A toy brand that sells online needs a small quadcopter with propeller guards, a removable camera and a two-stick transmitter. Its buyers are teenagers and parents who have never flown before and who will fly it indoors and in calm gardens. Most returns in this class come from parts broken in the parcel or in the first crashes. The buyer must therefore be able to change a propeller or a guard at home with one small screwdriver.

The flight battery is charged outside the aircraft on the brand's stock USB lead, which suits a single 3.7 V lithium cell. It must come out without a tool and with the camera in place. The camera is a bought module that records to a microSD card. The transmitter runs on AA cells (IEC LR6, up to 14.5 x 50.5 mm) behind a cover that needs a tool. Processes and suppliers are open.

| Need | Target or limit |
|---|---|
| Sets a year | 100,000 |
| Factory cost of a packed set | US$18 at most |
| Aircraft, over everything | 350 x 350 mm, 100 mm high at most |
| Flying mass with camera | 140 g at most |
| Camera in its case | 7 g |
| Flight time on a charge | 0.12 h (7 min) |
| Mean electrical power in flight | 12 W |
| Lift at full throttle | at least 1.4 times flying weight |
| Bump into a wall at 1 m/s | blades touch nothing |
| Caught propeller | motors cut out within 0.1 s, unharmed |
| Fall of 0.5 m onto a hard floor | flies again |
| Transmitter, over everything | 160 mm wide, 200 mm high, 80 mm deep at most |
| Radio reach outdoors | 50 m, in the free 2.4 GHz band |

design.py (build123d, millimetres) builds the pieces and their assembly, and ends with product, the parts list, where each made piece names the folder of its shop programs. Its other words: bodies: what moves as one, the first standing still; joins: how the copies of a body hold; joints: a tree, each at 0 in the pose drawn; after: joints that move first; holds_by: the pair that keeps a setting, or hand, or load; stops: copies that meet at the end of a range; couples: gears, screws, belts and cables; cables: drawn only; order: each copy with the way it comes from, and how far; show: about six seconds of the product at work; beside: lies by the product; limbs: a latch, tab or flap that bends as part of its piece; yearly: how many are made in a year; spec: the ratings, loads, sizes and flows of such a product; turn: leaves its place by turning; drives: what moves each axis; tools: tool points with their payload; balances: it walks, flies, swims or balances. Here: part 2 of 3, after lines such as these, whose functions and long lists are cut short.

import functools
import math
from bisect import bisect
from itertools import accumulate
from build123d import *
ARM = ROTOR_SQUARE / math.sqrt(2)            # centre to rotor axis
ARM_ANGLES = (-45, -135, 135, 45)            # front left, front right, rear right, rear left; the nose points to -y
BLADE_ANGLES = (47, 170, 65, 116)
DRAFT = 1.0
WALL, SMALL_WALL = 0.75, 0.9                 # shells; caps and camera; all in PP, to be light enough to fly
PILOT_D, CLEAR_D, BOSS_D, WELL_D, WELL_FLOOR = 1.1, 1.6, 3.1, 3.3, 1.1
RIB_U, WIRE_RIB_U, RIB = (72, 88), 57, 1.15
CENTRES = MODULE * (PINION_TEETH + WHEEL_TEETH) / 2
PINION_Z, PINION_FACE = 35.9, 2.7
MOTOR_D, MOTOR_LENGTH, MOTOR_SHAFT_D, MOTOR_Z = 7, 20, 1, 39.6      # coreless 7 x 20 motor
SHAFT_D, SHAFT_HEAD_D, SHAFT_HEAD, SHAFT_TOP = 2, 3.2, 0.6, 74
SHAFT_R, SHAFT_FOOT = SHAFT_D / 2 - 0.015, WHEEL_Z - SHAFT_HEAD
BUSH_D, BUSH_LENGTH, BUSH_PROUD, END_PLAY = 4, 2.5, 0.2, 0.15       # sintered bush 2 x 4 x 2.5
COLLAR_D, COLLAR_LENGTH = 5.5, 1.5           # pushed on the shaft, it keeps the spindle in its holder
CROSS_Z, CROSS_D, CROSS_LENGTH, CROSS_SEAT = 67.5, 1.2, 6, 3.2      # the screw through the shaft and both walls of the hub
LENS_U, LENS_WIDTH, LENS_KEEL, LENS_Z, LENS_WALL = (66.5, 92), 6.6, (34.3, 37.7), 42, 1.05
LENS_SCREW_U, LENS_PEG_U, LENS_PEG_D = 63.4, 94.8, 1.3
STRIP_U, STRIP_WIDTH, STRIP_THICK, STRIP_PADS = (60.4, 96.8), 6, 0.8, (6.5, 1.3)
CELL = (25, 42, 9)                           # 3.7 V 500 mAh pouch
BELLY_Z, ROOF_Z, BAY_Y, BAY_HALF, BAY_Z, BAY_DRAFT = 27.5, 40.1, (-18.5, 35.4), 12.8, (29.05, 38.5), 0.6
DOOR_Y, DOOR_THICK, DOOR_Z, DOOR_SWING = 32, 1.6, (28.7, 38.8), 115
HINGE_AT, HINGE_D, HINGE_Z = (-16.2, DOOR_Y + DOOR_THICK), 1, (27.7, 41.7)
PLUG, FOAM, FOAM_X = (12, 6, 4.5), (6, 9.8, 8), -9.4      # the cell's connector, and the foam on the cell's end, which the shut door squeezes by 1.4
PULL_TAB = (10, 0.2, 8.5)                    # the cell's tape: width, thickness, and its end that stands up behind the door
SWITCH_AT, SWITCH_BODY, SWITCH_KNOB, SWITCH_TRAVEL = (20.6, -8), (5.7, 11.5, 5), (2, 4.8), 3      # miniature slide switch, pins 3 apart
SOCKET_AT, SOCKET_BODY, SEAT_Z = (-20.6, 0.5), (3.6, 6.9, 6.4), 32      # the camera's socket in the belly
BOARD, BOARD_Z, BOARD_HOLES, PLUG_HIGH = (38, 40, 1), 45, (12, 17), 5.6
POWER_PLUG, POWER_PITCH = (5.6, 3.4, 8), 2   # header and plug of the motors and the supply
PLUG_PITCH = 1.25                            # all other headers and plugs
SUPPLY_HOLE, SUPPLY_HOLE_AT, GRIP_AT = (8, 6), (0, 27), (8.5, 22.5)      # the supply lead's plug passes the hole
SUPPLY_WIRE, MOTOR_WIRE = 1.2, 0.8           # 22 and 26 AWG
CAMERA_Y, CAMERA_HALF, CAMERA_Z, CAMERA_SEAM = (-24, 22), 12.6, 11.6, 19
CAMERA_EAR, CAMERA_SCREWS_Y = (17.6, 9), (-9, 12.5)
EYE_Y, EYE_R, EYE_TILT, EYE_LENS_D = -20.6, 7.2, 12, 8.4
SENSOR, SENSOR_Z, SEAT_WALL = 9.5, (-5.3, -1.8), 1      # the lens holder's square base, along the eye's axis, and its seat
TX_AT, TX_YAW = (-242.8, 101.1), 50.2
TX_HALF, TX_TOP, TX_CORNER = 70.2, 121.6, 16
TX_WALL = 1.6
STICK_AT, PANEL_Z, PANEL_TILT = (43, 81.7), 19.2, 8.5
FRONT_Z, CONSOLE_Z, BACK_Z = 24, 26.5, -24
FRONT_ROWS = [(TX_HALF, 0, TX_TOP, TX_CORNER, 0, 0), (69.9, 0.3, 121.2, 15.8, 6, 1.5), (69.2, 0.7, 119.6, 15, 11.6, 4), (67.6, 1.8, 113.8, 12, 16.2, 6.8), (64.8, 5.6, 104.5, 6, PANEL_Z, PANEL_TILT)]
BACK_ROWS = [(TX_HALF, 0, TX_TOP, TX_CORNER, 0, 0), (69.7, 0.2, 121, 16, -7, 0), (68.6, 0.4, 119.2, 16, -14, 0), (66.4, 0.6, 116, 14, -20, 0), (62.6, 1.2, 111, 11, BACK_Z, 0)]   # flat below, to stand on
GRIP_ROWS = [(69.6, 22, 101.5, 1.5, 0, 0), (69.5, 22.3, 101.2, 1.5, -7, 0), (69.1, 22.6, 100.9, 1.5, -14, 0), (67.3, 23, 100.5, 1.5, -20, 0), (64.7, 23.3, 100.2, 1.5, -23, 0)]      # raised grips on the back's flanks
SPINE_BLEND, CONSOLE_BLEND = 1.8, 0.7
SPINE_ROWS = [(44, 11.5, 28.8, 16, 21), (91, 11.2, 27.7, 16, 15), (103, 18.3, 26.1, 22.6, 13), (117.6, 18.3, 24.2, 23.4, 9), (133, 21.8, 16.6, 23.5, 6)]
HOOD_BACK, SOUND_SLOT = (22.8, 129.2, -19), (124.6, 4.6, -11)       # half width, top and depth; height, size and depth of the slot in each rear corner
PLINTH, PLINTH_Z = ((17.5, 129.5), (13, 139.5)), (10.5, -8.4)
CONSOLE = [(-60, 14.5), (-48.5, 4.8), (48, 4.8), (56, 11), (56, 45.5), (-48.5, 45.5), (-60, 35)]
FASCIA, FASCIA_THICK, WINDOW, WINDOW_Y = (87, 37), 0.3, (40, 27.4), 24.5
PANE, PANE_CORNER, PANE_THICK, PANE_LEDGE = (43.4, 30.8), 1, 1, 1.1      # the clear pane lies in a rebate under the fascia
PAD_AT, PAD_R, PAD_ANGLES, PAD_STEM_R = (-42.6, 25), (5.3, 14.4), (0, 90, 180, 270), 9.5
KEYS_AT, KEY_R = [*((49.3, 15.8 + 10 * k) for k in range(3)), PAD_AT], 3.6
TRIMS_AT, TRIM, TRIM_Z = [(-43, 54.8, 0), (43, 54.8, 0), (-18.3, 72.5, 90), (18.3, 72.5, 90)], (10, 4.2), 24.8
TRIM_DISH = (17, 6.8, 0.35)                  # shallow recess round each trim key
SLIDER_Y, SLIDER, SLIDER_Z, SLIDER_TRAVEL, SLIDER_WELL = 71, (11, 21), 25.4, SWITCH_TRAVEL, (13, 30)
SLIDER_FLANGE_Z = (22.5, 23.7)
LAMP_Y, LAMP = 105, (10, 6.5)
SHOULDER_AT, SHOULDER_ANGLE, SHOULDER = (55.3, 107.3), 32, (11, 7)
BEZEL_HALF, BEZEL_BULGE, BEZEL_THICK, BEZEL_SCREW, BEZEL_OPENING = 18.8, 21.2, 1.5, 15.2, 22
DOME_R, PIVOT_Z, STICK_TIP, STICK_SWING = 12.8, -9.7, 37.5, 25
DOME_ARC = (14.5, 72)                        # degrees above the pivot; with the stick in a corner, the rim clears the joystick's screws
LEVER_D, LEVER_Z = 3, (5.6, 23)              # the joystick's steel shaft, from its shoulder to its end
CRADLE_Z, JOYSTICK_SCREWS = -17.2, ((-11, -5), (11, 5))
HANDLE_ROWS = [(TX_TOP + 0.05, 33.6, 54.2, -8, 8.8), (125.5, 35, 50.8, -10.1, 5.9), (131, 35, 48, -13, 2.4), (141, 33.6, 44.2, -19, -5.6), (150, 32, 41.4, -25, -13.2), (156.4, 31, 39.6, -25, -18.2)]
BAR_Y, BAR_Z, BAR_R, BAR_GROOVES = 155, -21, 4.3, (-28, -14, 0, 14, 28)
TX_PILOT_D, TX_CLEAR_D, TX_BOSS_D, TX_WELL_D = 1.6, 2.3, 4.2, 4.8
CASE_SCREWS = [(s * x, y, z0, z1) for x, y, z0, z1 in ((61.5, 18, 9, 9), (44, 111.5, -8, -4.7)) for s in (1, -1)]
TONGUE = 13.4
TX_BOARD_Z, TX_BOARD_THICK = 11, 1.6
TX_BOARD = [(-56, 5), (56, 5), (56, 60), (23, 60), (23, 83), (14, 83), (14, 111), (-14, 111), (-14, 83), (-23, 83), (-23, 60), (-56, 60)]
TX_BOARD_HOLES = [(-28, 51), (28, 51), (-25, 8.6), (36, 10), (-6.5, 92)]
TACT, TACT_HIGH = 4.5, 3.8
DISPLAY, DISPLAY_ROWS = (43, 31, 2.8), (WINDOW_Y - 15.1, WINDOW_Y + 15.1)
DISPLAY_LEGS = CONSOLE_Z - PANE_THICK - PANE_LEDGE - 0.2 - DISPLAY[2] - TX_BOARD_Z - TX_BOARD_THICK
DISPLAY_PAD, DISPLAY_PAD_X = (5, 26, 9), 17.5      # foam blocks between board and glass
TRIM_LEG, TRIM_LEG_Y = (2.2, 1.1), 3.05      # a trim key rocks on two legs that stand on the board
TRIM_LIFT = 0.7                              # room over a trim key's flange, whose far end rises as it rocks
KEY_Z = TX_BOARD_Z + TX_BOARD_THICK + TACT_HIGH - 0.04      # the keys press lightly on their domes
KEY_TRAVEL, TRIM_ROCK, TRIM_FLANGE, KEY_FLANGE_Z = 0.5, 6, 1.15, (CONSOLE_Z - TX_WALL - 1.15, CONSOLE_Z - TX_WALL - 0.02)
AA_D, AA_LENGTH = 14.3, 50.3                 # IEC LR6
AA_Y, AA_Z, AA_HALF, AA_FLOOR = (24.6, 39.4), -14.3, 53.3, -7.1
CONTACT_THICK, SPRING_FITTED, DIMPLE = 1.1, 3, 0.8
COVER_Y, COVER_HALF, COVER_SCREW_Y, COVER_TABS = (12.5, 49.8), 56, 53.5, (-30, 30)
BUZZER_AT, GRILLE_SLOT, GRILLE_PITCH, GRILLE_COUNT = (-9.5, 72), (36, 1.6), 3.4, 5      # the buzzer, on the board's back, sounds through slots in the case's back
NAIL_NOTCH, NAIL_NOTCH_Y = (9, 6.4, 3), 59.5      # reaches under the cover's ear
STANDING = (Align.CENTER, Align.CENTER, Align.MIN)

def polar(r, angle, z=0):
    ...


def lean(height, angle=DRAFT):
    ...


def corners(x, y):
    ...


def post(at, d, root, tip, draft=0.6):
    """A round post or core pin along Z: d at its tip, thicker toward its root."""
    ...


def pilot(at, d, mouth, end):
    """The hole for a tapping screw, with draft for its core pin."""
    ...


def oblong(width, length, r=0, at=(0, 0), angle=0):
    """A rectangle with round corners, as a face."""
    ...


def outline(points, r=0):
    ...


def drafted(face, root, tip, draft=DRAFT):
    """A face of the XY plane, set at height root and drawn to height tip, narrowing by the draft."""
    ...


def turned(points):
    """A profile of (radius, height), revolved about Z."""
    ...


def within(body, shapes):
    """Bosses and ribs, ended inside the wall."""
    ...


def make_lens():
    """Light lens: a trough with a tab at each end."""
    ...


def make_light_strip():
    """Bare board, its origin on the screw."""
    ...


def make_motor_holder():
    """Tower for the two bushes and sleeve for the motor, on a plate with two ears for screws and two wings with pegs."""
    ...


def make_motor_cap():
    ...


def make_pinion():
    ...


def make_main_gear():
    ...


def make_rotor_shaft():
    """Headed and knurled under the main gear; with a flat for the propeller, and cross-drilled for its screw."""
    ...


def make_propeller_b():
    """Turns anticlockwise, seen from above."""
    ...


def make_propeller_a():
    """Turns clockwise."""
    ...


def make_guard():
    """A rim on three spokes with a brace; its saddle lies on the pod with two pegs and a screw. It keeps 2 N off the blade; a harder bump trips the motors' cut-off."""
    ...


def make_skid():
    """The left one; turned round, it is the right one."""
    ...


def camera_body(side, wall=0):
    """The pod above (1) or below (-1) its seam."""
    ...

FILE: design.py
EYE = Location((0, EYE_Y, CAMERA_SEAM), (90 + EYE_TILT, 0, 0))


def eye_socket():
    return Solid.make_cylinder(EYE_R - 0.35, 8, Plane((0, EYE_Y + 0.7, CAMERA_SEAM), z_dir=(0, -1, 0)))


def camera_vents():
    return [drafted(oblong(1.1, 3.2, 0.5, (s * 9.5, -18), s * -35), 29, CAMERA_SEAM + 2.5, 0) for s in (1, -1)]


def camera_notches():
    """For the lead, and for a microSD card of 11 x 1."""
    return [drafted(oblong(6, width, at=at), CAMERA_SEAM, CAMERA_SEAM + high, 3) for width, at, high in ((2.6, (-CAMERA_HALF, SOCKET_AT[1]), 3.4), (12, (CAMERA_HALF, 0), 2.7))]


def sensor_corners():
    """The lens holder's base from the side, as (y, z): front low, rear low, rear high, front high."""
    (rear, front), half = SENSOR_Z, SENSOR / 2
    return [tuple((EYE * Pos(0, v, w)).position)[1:] for v, w in ((-half, front), (-half, rear), (half, rear), (half, front))]


def across_camera(points, half):
    return Solid.extrude(Face(Wire.make_polygon([(-half, y, z) for y, z in points])), (2 * half, 0, 0))


def lens_cradle():
    """The lens holder lies in this box at its tilt, behind a saddle for its barrel."""
    a, b, c, d = sensor_corners()
    front, rear = a[0] - 2 * SEAT_WALL, b[0] + SEAT_WALL + 0.1
    box = drafted(oblong(SENSOR + 2 * SEAT_WALL + 0.3, rear - front, at=(0, (front + rear) / 2)), CAMERA_Z, CAMERA_SEAM, 0.6)
    pocket = across_camera([a, b, (b[0] + 0.1, c[1]), d], SENSOR / 2 + 0.05)
    relief = drafted(oblong(SENSOR - 2.4, b[0] - a[0], at=(0, (a[0] + b[0]) / 2)), CAMERA_SEAM, CAMERA_Z)
    return within(camera_body(-1, SMALL_WALL / 2), [box.cut(pocket, relief, post((0, 0), EYE_LENS_D + 0.1, SENSOR_Z[1] - 1, 3, 0).moved(EYE))])


def lens_keepers():
    """Two ribs hold the lens holder down in its cradle and back it up."""
    a, b, c, d = sensor_corners()
    front, rear = d[0] + 0.3, b[0] + SEAT_WALL
    ribs = [drafted(oblong(SEAT_WALL + 0.1, rear - front, at=(s * (SENSOR / 2 - 0.8), (front + rear) / 2)), BELLY_Z, CAMERA_SEAM + 0.9, 0.6) for s in (1, -1)]
    return within(camera_body(1, SMALL_WALL / 2), [rib.cut(across_camera([(d[0], a[1]), b, c, d], SENSOR)) for rib in ribs])


def make_camera_top():
    with BuildPart() as top:
        add(camera_body(1))
        for s in (1, -1):                                      # towers for the screws into the belly
            add(drafted(oblong(7, 2.4, at=(s * (CAMERA_EAR[0] - 4.5), CAMERA_EAR[1])), CAMERA_SEAM, BELLY_Z - 1.5))
            add(post((s * CAMERA_EAR[0], CAMERA_EAR[1]), WELL_D + 2 * SMALL_WALL, CAMERA_SEAM, BELLY_Z))
        add(camera_body(1, SMALL_WALL), mode=Mode.SUBTRACT)
        add(lens_keepers())
        for y in CAMERA_SCREWS_Y:
            add(post((0, y), BOSS_D, BELLY_Z - 0.5, CAMERA_SEAM + 0.8))
            add(pilot((0, y), PILOT_D, CAMERA_SEAM + 0.6, BELLY_Z - 2), mode=Mode.SUBTRACT)
        for s in (1, -1):
            at = (s * CAMERA_EAR[0], CAMERA_EAR[1])
            add([post(at, WELL_D, CAMERA_SEAM, BELLY_Z - WELL_FLOOR), post(at, CLEAR_D, CAMERA_SEAM, BELLY_Z, 0)], mode=Mode.SUBTRACT)
        add([eye_socket(), *camera_vents(), *camera_notches()], mode=Mode.SUBTRACT)
    return top.part


def make_camera_bottom():
    with BuildPart() as bottom:
        add(camera_body(-1))
        add(camera_body(-1, SMALL_WALL), mode=Mode.SUBTRACT)
        for y in CAMERA_SCREWS_Y:
            add(post((0, y), WELL_D + 2 * SMALL_WALL, CAMERA_Z + 0.5, CAMERA_SEAM))
            add([post((0, y), WELL_D, CAMERA_Z, CAMERA_SEAM - WELL_FLOOR), post((0, y), CLEAR_D, CAMERA_Z, CAMERA_SEAM, 0)], mode=Mode.SUBTRACT)
        add(eye_socket(), mode=Mode.SUBTRACT)
        add(drafted(oblong(EYE_LENS_D + 1, 6, 2.6, (0, EYE_Y - 2.3)), CAMERA_Z, CAMERA_SEAM, 0), mode=Mode.SUBTRACT)      # no feather edge under the eye
        add(lens_cradle())
    return bottom.part


def make_camera_eye():
    """The ring round the lens; its axis is Z."""
    with BuildPart() as eye:
        with BuildSketch(Plane.XZ):
            with BuildLine():
                rim = Polyline((EYE_LENS_D / 2 + 1, 6.6), (EYE_LENS_D / 2 + 0.06, 6.6), (EYE_LENS_D / 2 + 0.06, 3.8), (5.4, 0.8), (6.5, 0.8))
                RadiusArc(rim @ 1, rim @ 0, -14)
            make_face()
        revolve(axis=Axis.Z)
    return eye.part


# ================================================================ transmitter
def panel_place(side):
    """Where a stick's bezel lies on the panel."""
    return Location((side * STICK_AT[0], STICK_AT[1], PANEL_Z), (-PANEL_TILT, 0, 0))


def shoulder_place(side):
    """Z runs from the centre of the case's corner out through the shoulder button."""
    return Location(Plane((side * SHOULDER_AT[0], SHOULDER_AT[1], 0), x_dir=polar(1, -side * SHOULDER_ANGLE), z_dir=polar(1, 90 - side * SHOULDER_ANGLE)))


def spine_z(y):
    a, b = next((a, b) for a, b in zip(SPINE_ROWS, SPINE_ROWS[1:]) if b[0] >= y)
    return a[2] + (b[2] - a[2]) * (y - a[0]) / (b[0] - a[0])


def spine_place(y):
    return Location((0, y, spine_z(y)), (math.degrees(math.atan(spine_z(y + 0.5) - spine_z(y - 0.5))), 0, 0))


def case_loft(rows, wall):
    wires = []
    for k, (half, low, top, r, z, tilt) in enumerate(rows):
        t, y = math.radians(tilt), (low + top) / 2
        sink = math.copysign(wall, z) / math.cos(t) * (0, 0.05, 0.2, 0.55, 1)[k]
        shrink = wall * (1, 1, 1, 0.88, 0.5)[k]
        plane = Plane((0, y, z - sink - (y - STICK_AT[1]) * math.tan(t)), x_dir=(1, 0, 0), z_dir=(0, math.sin(t), math.cos(t)))
        wires.append(oblong(2 * (half - shrink), (top - low - 2 * shrink) / math.cos(t), r - shrink).outer_wire().moved(Location(plane)))
    return Solid.make_loft(wires)


def plinth(side, wall):
    (x0, y0), (x1, y1) = PLINTH
    return drafted(outline([(wall - x0, y0), (x0 - wall, y0), (x1 - wall, y1 - wall), (wall - x1, y1 - wall)]), 0, PLINTH_Z[side < 0] - side * wall, 2)


@functools.cache
def tx_front_body(wall=0):
    """The front's outside, or its room."""
    case = case_loft(FRONT_ROWS, wall).cut(drafted(oblong(200, 300), FRONT_Z - wall, 60, 0))
    sections = []
    for k, (y, face, z, foot, z_foot) in enumerate(SPINE_ROWS):
        end = (k == 0) - (k == len(SPINE_ROWS) - 1)
        half = [(foot - wall + 0.3, 0), (foot - wall, z_foot - 0.4 * wall), (face - 0.7 * wall, z - 1.06 * wall)]
        section = Face(Wire.make_polygon([(x, y + end * (wall + lean(h, 1.5)), h) for x, h in half + [(-x, h) for x, h in half[::-1]]]))
        sections.append((section if wall else section.fillet_2d(SPINE_BLEND, section.vertices().sort_by(Axis.Z)[-2:])).outer_wire())
    console = outline(CONSOLE)
    console = Face(console.outer_wire().offset_2d(-wall, Kind.INTERSECTION)) if wall else console
    console = drafted(console.fillet_2d(3 - wall, console.vertices()), 18 - wall / 4, CONSOLE_Z - wall, 3)
    console = console if wall else console.fillet(CONSOLE_BLEND, console.faces().sort_by(Axis.Z)[-1].edges())
    return case.fuse(Solid.make_loft(sections, True), console, plinth(1, wall))


@functools.cache
def tx_back_body(wall=0):
    """The back's outside, or its room."""
    rows = ((SPINE_ROWS[-1][3] + 0.3, SPINE_ROWS[-1][0], 0), (*HOOD_BACK[:2], HOOD_BACK[2] + wall))
    hood = Solid.make_loft([oblong(2 * (half - wall), top - 1.02 * wall - 106, 0, (0, (top - 1.02 * wall + 106) / 2)).translate((0, 0, z)).outer_wire() for half, top, z in rows], True)
    grips = [] if wall else [case_loft(GRIP_ROWS, 0), *(drafted(oblong(5, 2, 0.9, (s * 66.8, 62 + 4.5 * k)), -9, -19, 1) for s in (1, -1) for k in range(9))]
    return case_loft(BACK_ROWS, wall).fuse(hood, plinth(-1, wall), *grips)


def seam_notches():
    """Openings that both halves share: for the antenna and the shoulder buttons."""
    antenna = Solid.make_cylinder(4.1, 6, Plane((0, PLINTH[1][1] - 4, 0), z_dir=(0, 1, 0)))
    return [antenna, *(drafted(oblong(SHOULDER[0] + 0.6, SHOULDER[1] + 0.6, SHOULDER[1] / 2 + 0.2), 10.2, 16, 0).moved(shoulder_place(s)) for s in (1, -1))]


def shoulder_rib(side, width, length, across, along):
    at = shoulder_place(side).position + polar(along, 90 - side * SHOULDER_ANGLE) + polar(side * across, -side * SHOULDER_ANGLE)
    return oblong(width, length, at=(at.X, at.Y), angle=-side * SHOULDER_ANGLE)


def trim_pivot(r, length):
    return Solid.make_cylinder(r, length, Plane((0, -length / 2, TRIM_FLANGE), x_dir=(0, 0, -1), z_dir=(0, 1, 0)))


def lamp_face(more=0):
    return Face(Wire([Edge.make_ellipse(LAMP[0] + more, LAMP[1] + more)]))


@functools.cache
def tx_front_inside():
    """Bosses, key guides and switch seats."""
    bosses = [post((x, y), TX_BOSS_D, 30, z).cut(pilot((x, y), TX_PILOT_D, z - 0.2, z + (11 if z > 0 else 14))) for x, y, _, z in CASE_SCREWS]
    top = TX_BOARD_Z + TX_BOARD_THICK
    bosses += [post(at, TX_BOSS_D, 30, top).cut(pilot(at, TX_PILOT_D, top - 0.2, top + 10.5)) for at in TX_BOARD_HOLES]
    guide = drafted(oblong(TRIM[0] + 4.2, TRIM[1] + 3.4, 2), 25 - KEY_Z, TRIM_FLANGE + TRIM_LIFT).cut(trim_pivot(1.4, 10))
    guides = [guide.moved(Location((x, y, KEY_Z), a)) for x, y, a in TRIMS_AT]
    well = drafted(oblong(SLIDER_WELL[0] + 2.8, SLIDER_WELL[1] + 2.8, 1.5, (0, SLIDER_Y + 1)), 29, SLIDER_Z - TX_WALL)
    ledge = drafted(oblong(PANE[0] + 3, PANE[1] + 3, 1.5, (0, WINDOW_Y)), CONSOLE_Z - 1, CONSOLE_Z - PANE_THICK - PANE_LEDGE)
    # Round each shoulder switch: a wall with its buttress, two cheeks and a ledge.
    ribs = ((7.6, 1.5, 0, 4.79, -2.6), (1.4, 5.4, 0, 1.8, -2), (1.4, 3.4, 2.73, 6.4, -2.4), (1.4, 3.4, -2.73, 6.4, -2.4), (1.4, 3.4, 0, 6.4, TACT / 2 + 0.1))
    seats = [drafted(shoulder_rib(s, *plan), 17, tip, 0.55) for s in (1, -1) for *plan, tip in ribs]
    return within(tx_front_body(TX_WALL / 2).fuse(drafted(oblong(132, 112, 8, (0, 62)), -10, 1, 0)), [*bosses, *guides, well, ledge, *seats])


def pane_seat():
    """The display's window, and the rebate for its pane."""
    rebate = drafted(oblong(PANE[0] + 0.4, PANE[1] + 0.4, 1.2, (0, WINDOW_Y)), 28, CONSOLE_Z - PANE_THICK, 0)
    return drafted(oblong(*WINDOW, 0.6, (0, WINDOW_Y)), 28, CONSOLE_Z - PANE_THICK - PANE_LEDGE, 0).fuse(rebate)


def trim_reliefs():
    """Level seats over the trim keys' flanges, cored into the sloping panel from inside."""
    return [drafted(oblong(TRIM[0] + 3.6, TRIM[1] + 3, 1.5, (x, y), a), KEY_Z, KEY_Z + TRIM_FLANGE + TRIM_LIFT) for x, y, a in TRIMS_AT]


@functools.cache
def tx_front_openings():
    holes = [drafted(pad_sector(0.25), 28, 24, 0).moved(Location((*PAD_AT, 0), a)) for a in PAD_ANGLES]
    holes += [*(post(at, 2 * KEY_R + 0.5, 28, 24, 0) for at in KEYS_AT), pane_seat()]
    holes += [drafted(oblong(TRIM[0] + 1.7, TRIM[1] + 0.9, 0.9, (x, y), a), 27, KEY_Z + TRIM_FLANGE + TRIM_LIFT, 0.55) for x, y, a in TRIMS_AT]
    holes += [drafted(oblong(*TRIM_DISH[:2], 2.5, angle=a), 0.2, -TRIM_DISH[2], 25).moved(panel_place(0) * Pos(x, (y - STICK_AT[1]) / math.cos(math.radians(PANEL_TILT)))) for x, y, a in TRIMS_AT]
    slot = drafted(oblong(SLIDER[0] + 0.6, SLIDER[1] + SLIDER_TRAVEL + 0.8, 0.8, (0, SLIDER_Y + SLIDER_TRAVEL / 2)), SLIDER_Z + 1, SLIDER_Z - TX_WALL, 0)
    holes += [drafted(oblong(*SLIDER_WELL, 0.8, (0, SLIDER_Y + 1)), 30, SLIDER_Z, 2).fuse(slot), drafted(lamp_face(0.3), 28, 22.5, 0).translate((0, LAMP_Y, 0))]
    holes += [drafted(oblong(27, 9.5, 2), 1, -0.25, 0).moved(spine_place(124.6))]           # the badge's recess
    for s in (1, -1):
        centre = lambda x, y: tuple((panel_place(s) * Location((x, y, -TX_WALL / 2))).position)
        holes += [post(centre(0, 0), 33.6, 24, 13.5, 0), *(post(c := centre(x, y), TX_CLEAR_D + 0.3, c[2] + 2, c[2] - 1.4, 0) for x, y in corners(BEZEL_SCREW, BEZEL_SCREW))]
    return holes


@functools.cache
def make_tx_front():
    with BuildPart() as front:
        add(tx_front_body())
        add(tx_front_body(TX_WALL), mode=Mode.SUBTRACT)
        add(tx_front_inside())
        add(trim_reliefs(), mode=Mode.SUBTRACT)
        add([*tx_front_openings(), *seam_notches()], mode=Mode.SUBTRACT)
    return front.part


def cover_plan(more=0):
    low, top = COVER_Y
    return [oblong(2 * (COVER_HALF + more), top - low + 2 * more, 3, (0, (low + top) / 2)), oblong(8 + 2 * more, 12 + 2 * more, 3.9, (0, COVER_SCREW_Y - 2))]


def contact_tabs():
    """Where the contacts' tabs pass through the floor of the cells' bay."""
    return [(s * (AA_HALF - CONTACT_THICK / 2), y) for s in (1, -1) for y in AA_Y]


@functools.cache
def tx_back_inside():
    """The cells' bay, the cover's ledge, screw wells and locating ribs."""
    bay = drafted(oblong(2 * (AA_HALF + 1.9), 33.8, 2, (0, sum(AA_Y) / 2)), BACK_Z + 1, AA_FLOOR + TX_WALL)
    ledge = [drafted(f, BACK_Z + 1, BACK_Z + 2 * TX_WALL, 0) for f in cover_plan(1.4)]
    ledge += [drafted(oblong(NAIL_NOTCH[0] + 2.8, NAIL_NOTCH[1] + 2.8, 3.4, (0, NAIL_NOTCH_Y)), BACK_Z + 1, BACK_Z + NAIL_NOTCH[2] + 1.3)]
    wells = [post((x, y), TX_WELL_D + 2 * TX_WALL, BACK_Z, z) for x, y, z, _ in CASE_SCREWS]
    ribs = [drafted(oblong(3.6, 1.4, at=(s * (TX_HALF - 2), y)), -17, -0.5, 0.6) for s in (1, -1) for y in (40, 100)]
    ribs += [drafted(shoulder_rib(s, 1.4, 2.8, 1.2, 7.2), BACK_Z, -TACT / 2 - 0.1, 0.55) for s in (1, -1)]      # keep the shoulder switches in their seats
    lugs = [drafted(oblong(1.4, 1.2, at=(s * (TX_HALF - TX_WALL - 0.85), y)), -1, 2, 3) for s in (1, -1) for y in (40, 100)]
    inner = within(tx_back_body(TX_WALL / 2).fuse(drafted(oblong(135, 112, 4, (0, 62)), 12, -1, 0)), [*wells, *ribs])
    return [bay, *ledge, post((0, COVER_SCREW_Y), TX_BOSS_D, BACK_Z + 2, BACK_Z + 8), *inner, *lugs]


@functools.cache
def tx_back_pockets():
    """Cored from inside: the pockets for the cover's tabs, and the notches for the handle's tongues."""
    tabs = [drafted(oblong(8.6, 5.6, 0.5, (x, COVER_Y[0] - 0.2)), BACK_Z + 4, BACK_Z + TX_WALL, 0) for x in COVER_TABS]
    notches = [drafted(oblong(TONGUE + 0.8, 8, 0, (x, TX_TOP - 1)), 0, z, 1.5) for x, _, z, _ in CASE_SCREWS[2:]]
    return [*tabs, *notches]


@functools.cache
def tx_back_openings():
    bay = drafted(oblong(2 * (AA_HALF + lean(BACK_Z - AA_FLOOR, 0.6)), 30.4, 0.5, (0, sum(AA_Y) / 2)), BACK_Z, AA_FLOOR, 0.6)
    recess = [drafted(f, BACK_Z - 1, BACK_Z + TX_WALL, 0) for f in cover_plan(0.2)]
    recess += [drafted(oblong(8.4, 4, at=(x, COVER_Y[0] + 3.5)), BACK_Z, BACK_Z + 2.9, 0) for x in COVER_TABS]      # room for the tabs to swing
    recess += [drafted(oblong(*NAIL_NOTCH[:2], 2, (0, NAIL_NOTCH_Y)), BACK_Z - 1, BACK_Z + NAIL_NOTCH[2])]
    tabs = [drafted(oblong(CONTACT_THICK, 3.96, at=at), AA_FLOOR - 1, AA_FLOOR + TX_WALL, 0) for at in contact_tabs()]
    wells = [post((x, y), TX_WELL_D, BACK_Z - 1, z - TX_WALL).fuse(post((x, y), TX_CLEAR_D, z - 2, z, 0)) for x, y, z, _ in CASE_SCREWS]
    y, size, z = SOUND_SLOT
    slots = [drafted(oblong(7, size, size / 2 - 0.1, (s * HOOD_BACK[0], y)), HOOD_BACK[2] - 1, z) for s in (1, -1)]
    slots += [drafted(oblong(*GRILLE_SLOT, 0.7, (0, BUZZER_AT[1] + GRILLE_PITCH * (k - 1))), BACK_Z - 0.1, BACK_Z + TX_WALL, 2) for k in range(GRILLE_COUNT)]
    return [bay.fuse(*recess, *tabs, pilot((0, COVER_SCREW_Y), TX_PILOT_D, BACK_Z + 1, BACK_Z + 8)), *wells, *slots]


@functools.cache
def make_tx_back():
    with BuildPart() as back:
        add(tx_back_body())
        add(tx_back_body(TX_WALL), mode=Mode.SUBTRACT)
        add(tx_back_inside())
        add([*tx_back_openings(), *tx_back_pockets(), *seam_notches()], mode=Mode.SUBTRACT)
    return back.part


def make_tx_cover():
    """Over the four AA cells, with two tabs, a screw ear and two ribbed thumb grips."""
    inside = Plane.XY.offset(BACK_Z + TX_WALL)
    with BuildPart() as cover:
        add([drafted(f, inside.origin.Z, BACK_Z, 2) for f in cover_plan()])
        with BuildSketch(inside):
            with Locations(*((x, COVER_Y[0] + 0.1) for x in COVER_TABS)):
                RectangleRounded(8, 3, 0.4)
        extrude(amount=1.2)
        with BuildSketch(inside):                               # ribs that keep the cells in
            with Locations((0, sum(AA_Y) / 2)), GridLocations(27, 0, 4, 1):
                RectangleRounded(1.2, 24, 0.5)
        extrude(amount=AA_Z - AA_D / 2 - 0.35 - inside.origin.Z)
        with BuildSketch(Plane.XY.offset(BACK_Z)):
            for k in range(-2, 3):
                with Locations(*((x, 36 + 2.2 * k) for x in COVER_TABS)):
                    RectangleRounded(12 - k * k, 1.1, 0.5)
        extrude(amount=0.3, mode=Mode.SUBTRACT)
        with Locations((0, COVER_SCREW_Y, inside.origin.Z)):
            Hole(TX_CLEAR_D / 2)
    return cover.part


def behind_handle():
    """All that lies behind the handle's open back."""
    rim = [(90, HANDLE_ROWS[0][3]), *((y, back) for y, _, _, back, _ in HANDLE_ROWS[:-1]), (190, HANDLE_ROWS[-1][3])]
    return Solid.extrude(Face(Wire.make_polygon([(-90, y, z) for y, z in [*rim, (190, -70), (90, -70)]])), (180, 0, 0))


@functools.cache
def handle_body(wall=0):
    """Two legs and the grooved bar, or the hollow in their backs."""
    sections = []
    for k, (y, inner, outer, back, front) in enumerate(HANDLE_ROWS):
        foot, taper = wall * (k == 0), max(1.5 - 0.45 * k, 0.4)      # the hollow starts a wall above the flared foot, which has more draft
        a, b, top, deep = inner + 1.1 * wall + 0.5 * foot, outer - 1.15 * wall - foot, front - 1.3 * wall - 0.6 * foot, back - 4
        face = Face(Wire.make_polygon([(x, y + (k == 0) * (wall + lean(z - back, 1.5)), z) for x, z in ((a - 0.3, deep), (b + 0.3, deep), (b - taper, top), (a + taper, top))]))
        sections.append(face.fillet_2d(2.4 - wall, face.vertices().sort_by(Axis.Z)[-2:]).outer_wire())
    leg = Solid.make_loft(sections)
    end = HANDLE_ROWS[-1][2] + 0.9 - wall
    rows = [(end - 2.4, BAR_R), (end - 0.9, BAR_R - 0.5), (end, BAR_R - 1.8)]
    rows += [] if wall else [(x + dx, BAR_R - dr) for x in BAR_GROOVES for dx, dr in ((-1, 0), (0, 0.6), (1, 0)) if x + dx >= 0]
    sections = []
    for x, r in sorted({(s * x, r - wall) for x, r in rows for s in (1, -1)}):
        a, b, c = (Vector(x, BAR_Y + p.X, BAR_Z + p.Y) for p in (polar(r, t) for t in (3, 90, 177)))
        sections.append(Wire([Edge.make_three_point_arc(a, b, c), *Wire.make_polygon([c, c + (0, -0.4, -8), a + (0, 0.4, -8), a], False).edges()]))
    return Solid.make_loft(sections, True).fuse(leg, leg.mirror(Plane.YZ))


def make_handle():
    with BuildPart() as handle:
        add(handle_body())
        add([handle_body(TX_WALL), behind_handle()], mode=Mode.SUBTRACT)
        for x, y, z0, z1 in CASE_SCREWS[2:]:                   # tongues that the case's upper screws pass through
            add(drafted(oblong(TONGUE, 15.6, 1, (x, y + 3.6)), z0, z1, 0))
            add(post((x, y), TX_CLEAR_D, z0, z1, 0), mode=Mode.SUBTRACT)
    return handle.part


def make_antenna():
    """Its origin is on top of the plinth; the case's halves close round its neck."""
    with BuildPart() as antenna:
        with BuildSketch(Plane.XZ):
            with BuildLine():
                stem = Polyline((0, 32), (1.7, 31.5), (2.5, -3.3), (5.6, -3.1), (5.6, -1.9), (4, -1.75), (4, 0.03), (7.8, 0.25), (7.2, 4.3), (5.1, 4.7), (3.9, 25.4), (4.2, 26.4), (3.2, 27.6), (3.2, 29))
                ball = RadiusArc(stem @ 1, (0, 35.6), -4.1)
                Line(ball @ 1, stem @ 0)
            make_face()
        revolve(axis=Axis.Z)
    return antenna.part


def make_bezel():
    """A cushion-shaped plate with a raised ring and a dish; z = 0 lies on the panel."""
    with BuildPart() as bezel:
        with BuildSketch() as plate:
            with BuildLine():
                for a in range(0, 360, 90):
                    ThreePointArc(polar(BEZEL_HALF * math.sqrt(2), a - 45), polar(BEZEL_BULGE, a), polar(BEZEL_HALF * math.sqrt(2), a + 45))
            make_face()
            fillet(plate.vertices(), 2.5)
            Circle(16.2, mode=Mode.SUBTRACT)
        extrude(amount=BEZEL_THICK)
        with BuildSketch(Plane.XZ):
            Polygon((9, -2.55), (15.4, 1.2), (16, 2.5), (17.1, 2.5), (17.8, 1), (17.8, 0), (15.9, 0), (9, -3.9), align=None)
        revolve(axis=Axis.Z)
        with BuildSketch():
            RectangleRounded(BEZEL_OPENING, BEZEL_OPENING, 7.6)
        extrude(amount=5, both=True, mode=Mode.SUBTRACT)
        with Locations((0, 0, BEZEL_THICK)), GridLocations(2 * BEZEL_SCREW, 2 * BEZEL_SCREW, 2, 2):
            CounterBoreHole(TX_CLEAR_D / 2, 2.05, 0.5)
    return bezel.part


def make_stick_dome():
    """Its origin is the stick's pivot; it lies on the shoulder of the joystick's shaft, under the stick."""
    bore = LEVER_D / 2 + 0.05
    with BuildPart() as dome:
        with BuildSketch(Plane.XZ):
            with BuildLine():
                outer = CenterArc((0, 0), DOME_R, DOME_ARC[0], DOME_ARC[1] - DOME_ARC[0])
                neck = Polyline(outer @ 1, (2.75, DOME_R + 0.8), (2.6, DOME_R + 2.2), (bore, DOME_R + 2.2), (bore + 0.1, LEVER_Z[0]), (2.7, LEVER_Z[0]), (2.85, 11.2))
                inner = RadiusArc(neck @ 1, (11.2, (outer @ 0).Y), DOME_R - 1.2)
                Line(inner @ 1, outer @ 0)
            make_face()
        revolve(axis=Axis.Z)
    return dome.part


def make_stick():
    """Its origin is the stick's pivot; it is pressed on the knurled end of the joystick's shaft."""
    foot, end = DOME_R + 2.2, LEVER_Z[1] + 0.2
    rings = [(r, 23 + 2 * k + dz) for k in range(4) for r, dz in ((4.2, 0), (4.2, 0.9), (3.8, 1.45))]
    with BuildPart() as stick:
        with BuildSketch(Plane.XZ):
            Polygon((LEVER_D / 2 + 0.025, foot), (2.6, foot + 0.05), (2.9, 19), (3.6, 21.5), *rings, (3.4, 32.4), (4.2, 34), (4.2, STICK_TIP - 0.6), (3.8, STICK_TIP - 0.03),
                    (2.8, STICK_TIP), (2.1, 33), (1.9, end + 1.8), (0, end + 1.4), (0, end), (LEVER_D / 2 - 0.048, end), align=None)
        revolve(axis=Axis.Z)
    return stick.part


def make_cradle():
    """Carries a joystick behind its bezel."""
    with BuildPart() as cradle:
        with BuildSketch(Plane.XY.offset(CRADLE_Z)):
            RectangleRounded(2 * BEZEL_SCREW + 5.2, 2 * BEZEL_SCREW + 5.2, 2.6)
            RectangleRounded(14, 20, 3, mode=Mode.SUBTRACT)
        extrude(amount=-TX_WALL)
        for at in corners(BEZEL_SCREW, BEZEL_SCREW):
            add(post(at, TX_BOSS_D + 0.3, CRADLE_Z, -TX_WALL))
            add([pilot(at, TX_PILOT_D, -TX_WALL, -8.4), post(at, 2.3, CRADLE_Z - TX_WALL, -8.4)], mode=Mode.SUBTRACT)
        for at in JOYSTICK_SCREWS:
            add(post(at, TX_BOSS_D, CRADLE_Z - TX_WALL, CRADLE_Z - 5.2))
            add(pilot(at, TX_PILOT_D, CRADLE_Z, CRADLE_Z - 5.2), mode=Mode.SUBTRACT)
    return cradle.part


def make_trim_key():
    """A rocker over two switches; z = 0 lies on them. Its legs' soles are arcs about its axle, so a press at one end lifts the other."""
    high, flange, span = TRIM_Z - KEY_Z, TRIM_FLANGE, 2 * TRIM_LEG_Y + TRIM_LEG[1]
    sole = trim_pivot(KEY_Z + flange - TX_BOARD_Z - TX_BOARD_THICK - 0.03, span + 1).rotate(Axis((0, 0, flange), (0, 1, 0)), 180)
    with BuildPart() as key:
        with BuildSketch():
            RectangleRounded(TRIM[0] + 2.6, TRIM[1] + 2, 1)
            Rectangle(2.8, span)
        extrude(amount=flange)
        with BuildSketch(Plane.XY.offset(flange)):
            RectangleRounded(TRIM[0] + 0.2, TRIM[1] + 0.2, 0.9)
        extrude(amount=high - flange, taper=DRAFT)
        add(trim_pivot(1.3, span))                              # axle, in two notches of the case
        split(bisect_by=Plane.XY)
        add(within(sole, [drafted(oblong(*TRIM_LEG, at=(0, s * TRIM_LEG_Y)), 0, -5) for s in (1, -1)]))
        with Locations((0, 0, high + 19.5)):
            Cylinder(20, 8, rotation=(90, 0, 0), mode=Mode.SUBTRACT)
        with BuildSketch():
            RectangleRounded(TRIM[0] - 2.6, TRIM[1] - 2.3, 0.6)
        extrude(amount=high - 1.8, taper=DRAFT, mode=Mode.SUBTRACT)
    return key.part


def make_small_key():
    low, high = KEY_FLANGE_Z
    with BuildPart() as key:
        with BuildSketch(Plane.XZ):
            Polygon((0, KEY_Z), (1, KEY_Z), (1.1, 27.6), (KEY_R - 1.25, 27.5), (KEY_R - 1.15, low), (KEY_R + 1, low), (KEY_R + 1, high), (KEY_R, high),
                    (KEY_R - 0.1, 28.3), (KEY_R - 0.7, 28.9), (0, 29.1), align=None)
        revolve(axis=Axis.Z)
    return key.part


def pad_sector(more=0):
    """A quarter of the round pad, along +X."""
    apex = (0.75 - more) * math.sqrt(2)
    ring = Face(Wire.make_circle(PAD_R[1] + more), [Wire.make_circle(PAD_R[0] - min(more, 0.25))])
    face = ring.rotate(Axis.Z, 180).intersect(outline([(apex, 0), (apex + 20, -20), (apex + 20, 20)])).faces()[0]
    return face.fillet_2d(max(0.7 + more, 0.4), face.vertices())

def make_pad_key():
    """One of the four ways round the pad's centre key; its origin is the pad's centre."""
    (low, high), top = KEY_FLANGE_Z, 28.6
    sections = lambda *rows: [pad_sector(more).translate((0, 0, z)) for more, z in rows]
    with BuildPart() as key:
        add(drafted(pad_sector(0.6), low, high, 0))
        loft(sections((0, high), (-0.06, top - 0.3), (-0.3, top)), ruled=True)
        loft(sections((-1.25, low), (-1.32, top - 1.4)), ruled=True, mode=Mode.SUBTRACT)
        add(post((PAD_STEM_R, 0), 1.8, top - 1.2, KEY_Z))
    return key.part


def make_slider():
    """Its flange keeps it behind the case's front, and its stem forks the switch's knob."""
    floor, half, (low, high), foot = SLIDER_Z + 0.1, SLIDER[1] / 2, SLIDER_FLANGE_Z, TX_BOARD_Z + TX_BOARD_THICK + SWITCH_BODY[2] + 0.1
    with BuildPart() as slider:
        with BuildSketch(Plane.YZ):
            Polygon((-half, high), (half, high), (half - 0.2, floor + 1.7), (3, floor + 2.6), (1.2, floor + 4.6), (-0.2, floor + 4.6), (-2.5, floor + 3.2), (0.2 - half, floor + 2), align=None)
        extrude(amount=SLIDER[0] / 2, both=True)
        add(drafted(oblong(*SLIDER, 0.8), high, floor + 5), mode=Mode.INTERSECT)
        add(drafted(oblong(SLIDER[0] + 3.4, SLIDER[1] + 2 * SLIDER_TRAVEL + 1.4, 1), low, high))
        add(drafted(oblong(SLIDER[0] - 2.6, SLIDER[1] - 2.8, 0.5), low, floor + 0.6), mode=Mode.SUBTRACT)
        add(drafted(oblong(4.8, 4.8), floor + 0.6, foot, 0.6))
        add(drafted(oblong(SWITCH_KNOB[0] + 0.25, SWITCH_KNOB[0] + 0.25), foot, floor + 0.6, 0.6), mode=Mode.SUBTRACT)
    return slider.part


def make_lamp_lens():
    """z = 0 is the spine's face."""
    inside, flange = -1.06 * TX_WALL * math.cos(math.radians(7.5)), 1.1
    with BuildPart() as lens:
        extrude(lamp_face(1.4).translate((0, 0, inside)), -flange)
        loft([lamp_face(more).translate((0, 0, z)) for more, z in ((0, inside), (-0.1, 0.1), (-0.9, 0.7))], ruled=True)
        extrude(lamp_face(-1.3).translate((0, 0, -0.6)), inside - flange, mode=Mode.SUBTRACT)
    return lens.part


def make_shoulder_button():
    foot, flange = 9.3, 1.1
    with BuildPart() as button:
        with BuildSketch(Plane.XY.offset(foot)):
            RectangleRounded(SHOULDER[0] + 2, SHOULDER[1] + 1.6, 3.6)
        extrude(amount=flange)
        for rise in (0, 6):
            with BuildSketch(Plane.XY.offset(foot + flange + rise)):
                RectangleRounded(*(size - 2 * lean(rise) for size in SHOULDER), SHOULDER[1] / 2 - 0.1 - lean(rise))
        loft(ruled=True)
        fillet(button.faces().sort_by(Axis.Z)[-1].edges(), 0.8)
        with GridLocations(4.8, 0, 2, 1):                       # cored on both sides of the web that presses the switch
            add(drafted(oblong(3.6, SHOULDER[1] - 2.8, 1.5), foot, 15), mode=Mode.SUBTRACT)
    return button.part


def make_fascia():
    """Black film on the console, round the display's window."""
    with BuildPart() as fascia:
        with BuildSketch() as film:
            with Locations((0, WINDOW_Y)):
                RectangleRounded(*FASCIA, 1)
                RectangleRounded(*WINDOW, 0.6, mode=Mode.SUBTRACT)
            with Locations(PAD_AT):
                Circle(PAD_R[1] + 0.8, mode=Mode.SUBTRACT)
        extrude(amount=FASCIA_THICK)
    return fascia.part


def make_pane():
    """Clear sheet over the display, flush with the console."""
    with BuildPart() as pane:
        with BuildSketch():
            RectangleRounded(*PANE, PANE_CORNER)
        extrude(amount=PANE_THICK)
    return pane.part


def make_tx_board():
    """Bare board."""
    with BuildPart() as board:
        with BuildSketch():
            add(outline(TX_BOARD, 1.5))
            with Locations(*TX_BOARD_HOLES):
                Circle(TX_CLEAR_D / 2, mode=Mode.SUBTRACT)
        extrude(amount=TX_BOARD_THICK)
    return board.part


# ================================================================ bought parts
def make_screw(d, length):
    """Pan-head tapping screw with a cross recess; the head bears on z = 0."""
    r, head, high = d / 2, 0.95 * d, 0.83 * d
    with BuildPart() as screw:
        with BuildSketch(Plane.XZ):
            Polygon((0, -length), (0.2 * r, -length), (r, 0.8 * d - length), (r, 0), (head, 0), (head, 0.58 * high), (0.7 * head, high), (0, high), align=None)
        revolve(axis=Axis.Z)
        with BuildSketch(Plane.XY.offset(high)):
            Rectangle(1.1 * d, 0.22 * d)
            Rectangle(0.22 * d, 1.1 * d)
        extrude(amount=-0.6 * high, mode=Mode.SUBTRACT)
    return screw.part


def make_motor():
    with BuildPart() as can:
        with Locations((0, 0, MOTOR_Z)):
            Cylinder(MOTOR_D / 2, MOTOR_LENGTH, align=STANDING)
            chamfer(can.faces().sort_by(Axis.Z)[0].edges(), 0.3)
            Cylinder(MOTOR_SHAFT_D / 2 + 0.03, 16.05, align=STANDING, mode=Mode.SUBTRACT)
    return can.part


def make_motor_shaft():
    with BuildPart() as shaft:
        with Locations((0, 0, PINION_Z)):
            Cylinder(MOTOR_SHAFT_D / 2, MOTOR_Z + 16 - PINION_Z, align=STANDING)
    return shaft.part


def make_bush():
    with BuildPart() as bush:
        Cylinder(BUSH_D / 2, BUSH_LENGTH, align=STANDING)
        chamfer(bush.edges().filter_by(GeomType.CIRCLE), 0.15)
        Hole(SHAFT_D / 2 + 0.01)
    return bush.part


def make_collar():
    with BuildPart() as collar:
        Cylinder(COLLAR_D / 2, COLLAR_LENGTH, align=STANDING)
        Hole(SHAFT_R - 0.04)
    return collar.part


def make_cell():
    """The pouch, with a tape that runs under its plug to the door: pulling it draws out both."""
    (width, thick, high), end = PULL_TAB, CELL[1] / 2 + DOOR_Y - CELL_END - 0.3
    with BuildPart() as cell:
        Box(*CELL, align=STANDING)
        fillet(cell.edges().filter_by(Axis.Y), 1.5)
        with BuildSketch(Plane.YZ.offset(PLUG_AT[0])):
            Polygon((CELL[1] / 2, 0), (end, 0), (end, high), (end - thick, high), (end - thick, thick), (CELL[1] / 2, thick), align=None)
        extrude(amount=width / 2, both=True)
    return cell.part


def make_block(width, length, high):
    """A mated plug and socket, or a pad, standing on z = 0."""
    with BuildPart() as block:
        Box(width, length, high, align=STANDING)
    return block.part


def make_connector(pins):
    """Upright 1.25 mm header with its keyed plug in it."""
    with BuildPart() as connector:
        Box(PLUG_PITCH * pins + 1.75, 3.2, 4.2, align=STANDING)
        with Locations((0, 0.3)):
            Box(PLUG_PITCH * pins + 1.2, 2.4, PLUG_HIGH, align=STANDING)
    return connector.part


def make_power_connector():
    """Upright 2.0 mm header with its keyed plug in it."""
    width, deep, high = POWER_PLUG
    with BuildPart() as connector:
        Box(width, deep, high - 3, align=STANDING)
        Box(width - 0.8, deep - 0.8, high, align=STANDING)
    return connector.part


def make_switch_case(body, knob, travel):
    """Slide switch: its slider runs along Y under a slot in its face, which is z = 0."""
    with BuildPart() as case:
        add(drafted(oblong(*body[:2]), 0, -body[2], 0))
        add([drafted(oblong(knob + 0.1, knob + 0.04 + travel), 0, -0.5, 0), drafted(oblong(knob + 1.7, knob + 2.04 + travel), -0.5, -2.6, 0)], mode=Mode.SUBTRACT)
    return case.part


def make_switch_knob(size, high):
    with BuildPart() as knob:
        add([drafted(oblong(size + 1.6, size + 2), -0.55, -2.55, 0), drafted(oblong(size, size), -0.55, high, 0)])
    return knob.part


def make_belly_socket():
    """1.25 mm wire-to-wire socket, with the camera's plug in it from below."""
    with BuildPart() as socket:
        Box(*SOCKET_BODY, align=STANDING)
        add(drafted(oblong(2.4, 4.95), 0, -3.5, 0))
    return socket.part


def make_hinge_pin():
    with BuildPart() as pin:
        Cylinder(HINGE_D / 2, HINGE_Z[1] - HINGE_Z[0], align=STANDING)
    return pin.part


def make_camera_module():
    """Recorder board with its card socket, and the lens holder on a flat lead."""
    with BuildPart() as module:
        add(drafted(oblong(21, 29, 2, (0, 2)), CAMERA_SEAM, CAMERA_SEAM + 0.8, 0))
        add([post((0, y), CLEAR_D, CAMERA_SEAM, CAMERA_SEAM + 1, 0) for y in CAMERA_SCREWS_Y], mode=Mode.SUBTRACT)
        add(drafted(oblong(14, 11.4, at=(4, 0)), CAMERA_SEAM + 0.8, CAMERA_SEAM + 2.5, 0))
        add(drafted(oblong(6, 4, at=(0, -14)), CAMERA_SEAM + 0.2, CAMERA_SEAM + 0.6, 0))
        add(drafted(oblong(SENSOR, SENSOR), *SENSOR_Z, 0).fuse(turned([(0, SENSOR_Z[1]), (EYE_LENS_D / 2, SENSOR_Z[1]), (EYE_LENS_D / 2, 6.4), (2.2, 6.4), (1.8, 5.9), (0, 6.2)])).moved(EYE))
    return module.part


def make_joystick():
    """Gimbal with two potentiometers, on its carrier board; the origin is its pivot."""
    floor = CRADLE_Z - PIVOT_Z
    with BuildPart() as joystick:
        add(drafted(oblong(26, 22, 1), floor, floor + 1.2, 0))
        add([drafted(f, floor + 1.2, 2.4, 0) for f in (oblong(13, 13, 1), oblong(2.4, 8, at=(-7.7, 1.8)), oblong(8, 2.4, at=(0, 7.7)))])
        Sphere(3.05, mode=Mode.SUBTRACT)
        add(turned([(0, 0), (1.9, 0), (4.4, 2.4), (0, 2.4)]), mode=Mode.SUBTRACT)
        add([post(at, TX_CLEAR_D, floor, floor + 1.2, 0) for at in JOYSTICK_SCREWS], mode=Mode.SUBTRACT)
    return joystick.part


def make_joystick_lever():
    with BuildPart() as lever:
        Sphere(3)
        Cylinder(LEVER_D / 2 + 0.5, LEVER_Z[0], align=STANDING)
        Cylinder(LEVER_D / 2, LEVER_Z[1], align=STANDING)
    return lever.part


def make_tact_switch():
    with BuildPart() as switch:
        Box(TACT, TACT, TACT_HIGH - 0.8, align=STANDING)
        Cylinder(1.2, TACT_HIGH, align=STANDING)
    return switch.part


def make_display():
    """Segment glass on two rows of pins; z = 0 is the board."""
    with BuildPart() as display:
        add(drafted(oblong(*DISPLAY[:2]), DISPLAY_LEGS, DISPLAY_LEGS + DISPLAY[2], 0))
        add([drafted(oblong(24, 0.6, at=(0, y - WINDOW_Y)), 0, DISPLAY_LEGS, 0) for y in DISPLAY_ROWS])
    return display.part


def make_aa_cell():
    with BuildPart() as cell:
        Cylinder(AA_D / 2, AA_LENGTH - 1.2, align=STANDING)
        chamfer(cell.edges().filter_by(GeomType.CIRCLE), 0.45)
        Cylinder(2.55, AA_LENGTH, align=STANDING)
    return cell.part


def make_contact(*kinds):
    """Cell contacts, "spring" or "stud", on one plate that faces +X, with a tab through the bay's floor under each."""
    pitch = AA_Y[1] - AA_Y[0]
    with BuildPart() as contact:
        add(drafted(oblong(CONTACT_THICK, 10 + pitch * (len(kinds) - 1), at=(CONTACT_THICK / 2, pitch * (len(kinds) - 1) / 2)), AA_FLOOR, AA_Z - 5, 0))
        for k, kind in enumerate(kinds):
            add(drafted(oblong(CONTACT_THICK, 4, at=(CONTACT_THICK / 2, k * pitch)), AA_FLOOR, AA_FLOOR + 4, 0))
            sizes = (4, 2.5, SPRING_FITTED) if kind == "spring" else (2.6, 2, DIMPLE)
            add(Solid.make_cone(*sizes, Plane((CONTACT_THICK, k * pitch, AA_Z), z_dir=(1, 0, 0))))
    return contact.part


# ================================================================ places
UP, DOWN, FLIP = [0, 0, 1], [0, 0, -1], Rot(180, 0, 0)
ROTOR_NAMES = ("front left", "front right", "rear right", "rear left")
SENSES = (-1, 1, -1, 1)                      # 1: anticlockwise from above
ARMS = [Rot(0, 0, a) for a in ARM_ANGLES]
PODS = [arm * Pos(ARM, 0, 0) for arm in ARMS]
MOTORS = [pod * Pos(-CENTRES, 0, 0) for pod in PODS]
ROTORS = [Pos(pod.position) * Rot(0, 0, a) for pod, a in zip(PODS, BLADE_ANGLES)]
STRIPS = [arm * Pos(LENS_SCREW_U, 0, LENS_Z + STRIP_THICK) for arm in ARMS]
BOARD_TOP = BOARD_Z + BOARD[2]
SIDES = [(int(math.copysign(1, pod.position.X)), int(math.copysign(1, pod.position.Y))) for pod in PODS]
MOTOR_SOCKETS = [(i * 16, j * 10.5, j * 90) for i, j in SIDES]      # on the flight board
LIGHT_SOCKETS = [(i * 5.6, j * 17, 0) for i, j in SIDES]
CAMERA_SOCKET, SUPPLY_SOCKET, SWITCH_SOCKET, ANTENNA_PAD = (-16, 0, 90), (16, 0, 90), (16.2, -16.6, 90), (0, 18)
CELL_END = BAY_Y[0] + 0.1 + CELL[1]
PLUG_AT = (3.4, (CELL_END + DOOR_Y) / 2, BAY_Z[0] + PULL_TAB[1])      # the cell's plug lies behind it

TX = Pos(*TX_AT, 0) * Rot(0, 0, TX_YAW) * Rot(90, 0, 0)
PANELS = [TX * panel_place(s) for s in (-1, 1)]
PIVOTS = [panel * Pos(0, 0, PIVOT_Z) for panel in PANELS]
SHOULDERS = [TX * shoulder_place(s) for s in (-1, 1)]
TRIMS = [TX * Pos(x, y, KEY_Z) * Rot(0, 0, a) for x, y, a in TRIMS_AT]
TX_BOARD_TOP = TX_BOARD_Z + TX_BOARD_THICK
TACTS_AT = [*(tuple(Vector(x, y) + polar(s * 5, a))[:2] for x, y, a in TRIMS_AT for s in (-1, 1)), *KEYS_AT, *(tuple(Vector(PAD_AT) + polar(PAD_STEM_R, a))[:2] for a in PAD_ANGLES)]
# Sockets on the back of the transmitter's board
TX_SOCKETS = {"cells": (-10, 52), "left stick": (-44, 47), "right stick": (44, 47), "left button": (-10.5, 86), "right button": (10.5, 86)}
TX_ANTENNA_PAD = (4.5, 109)
AA_START = AA_HALF - CONTACT_THICK - SPRING_FITTED


def spot(place, *at):
    return list((place * Pos(*at)).position)


def way(place, *to):
    return list(Vector(spot(place, *to)) - place.position)


def names(piece, *numbers):
    return [f"{piece}-{k}" for k in numbers]


def lead(d, finish, place, points):
    """A wire through points of one place, each with the direction from its neighbours."""
    ps = [Vector(spot(place, *p)) for p in points]
    return {"d": d, "finish": finish, "through": [["frame", list(p), list((ps[min(k + 1, len(ps) - 1)] - ps[max(k - 1, 0)]).normalized())] for k, p in enumerate(ps)]}


def ribbon(d, colours, place, points, pitch):
    """Wires side by side, a pitch apart."""
    return [lead(d, f"{c} plastic", place, [tuple(Vector(p) + Vector(pitch) * (k - (len(colours) - 1) / 2)) for p in points]) for k, c in enumerate(colours)]


def socket_pins(k, socket, pitch):
    """Pins 1 and 2 of a socket on the flight board, along and across its arm."""
    x, y, angle = socket
    return [spot(ARMS[k].inverse() * Pos(x, y, 0) * Rot(0, 0, angle), s * pitch / 2, 0, 0)[:2] for s in (-1, 1)]


def arm_leads(k):
    """Two motor wires and two light wires, from the pod along the arm to their plugs. Plus, red or white, goes to pin 1 (VBAT)."""
    back, top, high = ARMS[k].inverse(), BOARD_TOP + PLUG_HIGH, BOARD_TOP + POWER_PLUG[2]
    motor, light = (spot(back, x, y, 0)[:2] for x, y, _ in (MOTOR_SOCKETS[k], LIGHT_SOCKETS[k]))
    m, n, u = math.copysign(1, motor[1]), math.copysign(1, light[1]), ARM - CENTRES
    leads = []
    for e, pin, colour in zip((0.45 * m, -0.45 * m), socket_pins(k, MOTOR_SOCKETS[k], POWER_PITCH), ("red", "blue") if SENSES[k] < 0 else ("white", "black")):
        leads.append(lead(MOTOR_WIRE, f"{colour} plastic", ARMS[k], [(u - 1.5, e, 60.05), (u - 3.6, e, 60.05), (u - 5.9, e, 57.8), (u - 6, e, 53.5), (u - 9, e + m, 50.2), (88, e + 3 * m, 49.5), (72, e + 4 * m, 49), (58, e + 5 * m, 49),
                                                                     (47, e + 5.5 * m, 50), (36, e + 5 * m, 54), (pin[0] + 4, pin[1], high + 5), (*pin, high + 2), (*pin, high)]))
    for e, pin, colour in zip((-1, 1), socket_pins(k, LIGHT_SOCKETS[k], PLUG_PITCH), ("red", "black")):
        over = light[0] - pin[0]                                # the wire to the further pin lies over the other
        leads.append(lead(0.6, f"{colour} plastic", ARMS[k], [(LENS_SCREW_U + STRIP_PADS[0], STRIP_PADS[1] * e, LENS_Z + STRIP_THICK), (LENS_SCREW_U + 4.5, 1.2 * e, 45.2), (WIRE_RIB_U, 1.5 * n + 0.5 * e, 46), (52, 4.5 * n + 0.4 * e, 46.5),
                                                              (45, 6 * n + 0.4 * e, 47.5), (32, 8 * n + 0.4 * e, 52 + over), (light[0] + 4, pin[1], top + 5 + over), (*pin, top + 2), (*pin, top)]))
    return leads


def body_leads():
    """Cell, supply, switch, camera and antenna. The cell's lead and the supply lead each lie in a loop behind the door, and reach 15 out of the bay to be plugged."""
    here, (px, py, pz), (sx, sy), (hx, hy), (gx, gy), (ux, uy) = Location(), PLUG_AT, SWITCH_AT, SOCKET_AT, GRIP_AT, SUPPLY_HOLE_AT
    (ax, ay, _), (bx, by, _), back, colours = SUPPLY_SOCKET, SWITCH_SOCKET, SEAT_Z + SOCKET_BODY[2], ("red", "yellow", "black")
    left, right, low, loop, high, top = px - PLUG[0] / 2, px + PLUG[0] / 2, pz + 1.4, BAY_Z[1] - 1.3, BOARD_TOP + POWER_PLUG[2], BOARD_TOP + PLUG_HIGH
    cell = lambda e: [(8.6 + e, CELL_END, loop - 2.4), (8.2 + e, py - 1.4, loop - 2.4), (4.5, py + 1.6 + e, loop - 1.6), (left + 0.4, py + 1.6 + e, loop - 0.6), (left - 2.9, py + 1.6 + e, (low + loop) / 2), (left, py + 1.6 + e, low)]
    supply = lambda e, z: [(right, py - 1 + e, low), (right + 3, py - 1 + e, (low + loop) / 2), (right - 0.4, py - 1 + e, loop), (ux + 3.5, uy + e, loop), (ux, uy + e, ROOF_Z - 0.6), (ux - 0.6, uy - 1.6 + e, z + 0.8),
                           (gx - 5.5, gy, z), (gx - 3, gy, z), (gx + 3, gy, z), (gx + 5.5, gy, z), (21.6, 20, z + 3), (23 + e, 12, 50), (22.4, 4.4 + e, high + 2.6), (ax + 3.2, ay + 0.6 + e, high + 4.6), (ax, ay + e, high + 2), (ax, ay + e, high)]
    switch = lambda y, e: [(sx, y, SEAT_Z + SWITCH_BODY[2]), (sx + 0.2, y, 42), (sx + 0.4, y - 0.4, 48), (sx - 1, sy - 2.6 + e, high + 2), (bx + 1.6, by + 2.4 + e, high + 2.4), (bx, by + e, top + 2), (bx, by + e, top)]
    return [*(lead(SUPPLY_WIRE, f"{c} plastic", here, cell(e)) for e, c in ((-0.65, "red"), (0.65, "black"))),
            *(lead(SUPPLY_WIRE, f"{c} plastic", here, supply(e, ROOF_Z + z)) for e, z, c in ((-0.65, 2, "red"), (0.65, 0.7, "black"))),
            *(lead(0.6, "red plastic", here, switch(y, e)) for y, e in ((sy, -0.6), (sy + 3, 0.6))),
            *ribbon(0.7, colours, here, [(-10.5, hy, CAMERA_SEAM + 1.6), (-14, hy, CAMERA_SEAM + 1.6), (hx + 1.6, hy, CAMERA_SEAM + 2.2), (hx, hy, 25), (hx, hy, SEAT_Z - 3.5)], (0, 0.8, 0)),
            *ribbon(0.7, colours, here, [(hx, hy, back), (hx, hy, 42), (hx - 0.4, hy, 48), (hx + 0.4, hy, BOARD_TOP + 8.3), (CAMERA_SOCKET[0] - 0.5, 0, BOARD_TOP + 8.5), (*CAMERA_SOCKET[:2], BOARD_TOP + PLUG_HIGH)], (0, 0.8, 0)),
            lead(0.6, "white plastic", here, [(*ANTENNA_PAD, BOARD_TOP), (*ANTENNA_PAD, 54), (0, 13, 59.5), (0, -2, 60.5)])]


def transmitter_leads():
    """The cells' lead is long enough to be plugged while the back lies beside the front. Its red wire goes to pin 1 (the fuse), its black one to pin 3 (ground)."""
    plug, (cx, cy) = TX_BOARD_Z - PLUG_HIGH, TX_SOCKETS["cells"]
    leads = [lead(1, f"{c} plastic", TX, [(*at, AA_FLOOR + 4), (at[0] + 1.4, at[1] - 1, 0.6), (-40, 20 + e, 1.5), (-10, 18 + e, 1), (10 - e, 30, 0.5), (2 - e, 45 - e, 0), (cx + 3 - e, cy - 2 - e, -0.5), (cx - e, cy, plug - 2.4), (cx - e, cy, plug)])
             for at, e, c in zip(contact_tabs()[2:], (-PLUG_PITCH, PLUG_PITCH), ("black", "red"))]
    for s, side in ((-1, "left"), (1, "right")):
        (x, y), (u, v) = TX_SOCKETS[f"{side} stick"], TX_SOCKETS[f"{side} button"]
        start, tact = panel_place(s) * Pos(0, -6, CRADLE_Z), shoulder_place(s) * Pos(-0.9 * s, -TACT / 2, 7)
        leads += ribbon(0.8, ("red", "yellow", "green", "black"), TX, [tuple(start.position), spot(start, 0, -1, -5), (x, 60, -3), (x, y + 4, -1.5), (x, y, plug - 2.4), (x, y, plug)], (PLUG_PITCH, 0, 0))
        leads += ribbon(0.7, ("yellow", "black"), TX, [(tact.position.X, tact.position.Y, -TACT / 2), (s * 55.4, 111, -5.4), (s * 50, 104, -8), (s * 24, 102, -6), (u + 2 * s, v + 4, -1.5), (u, v, plug - 2.4), (u, v, plug)], (PLUG_PITCH, 0, 0))
    x, y = TX_ANTENNA_PAD
    return [*leads, lead(0.8, "white plastic", TX, [(x, y, TX_BOARD_Z), (x, y + 2, 6), (x / 2, y + 12, 0.6), (0, 134, 0)])]


if __name__ == "__main__":
    short_screw, long_screw, tx_short, tx_long, case_screw = make_screw(1.4, 5), make_screw(1.4, 6), make_screw(2, 6), make_screw(2, 8), make_screw(2, 10)
    holder, cap, guard, skid, lens, strip = make_motor_holder(), make_motor_cap(), make_guard(), make_skid(), make_lens(), make_light_strip()
    motor, motor_shaft, pinion, wheel, shaft, bush = make_motor(), make_motor_shaft(), make_pinion(), make_main_gear(), make_rotor_shaft(), make_bush()
    propeller_a, propeller_b, cross_screw, two_pin = make_propeller_a(), make_propeller_b(), make_screw(CROSS_D, CROSS_LENGTH), make_connector(2)
    collar, three_pin, four_pin, power_connector, display_pad = make_collar(), make_connector(3), make_connector(4), make_power_connector(), make_block(*DISPLAY_PAD)
    switch_case, switch_knob = make_switch_case(SWITCH_BODY, SWITCH_KNOB[0], SWITCH_TRAVEL), make_switch_knob(*SWITCH_KNOB)
    bezel, dome, stick, cradle, joystick, lever = make_bezel(), make_stick_dome(), make_stick(), make_cradle(), make_joystick(), make_joystick_lever()
    trim, small_key, pad_key, button, tact, aa = make_trim_key(), make_small_key(), make_pad_key(), make_shoulder_button(), make_tact_switch(), make_aa_cell()
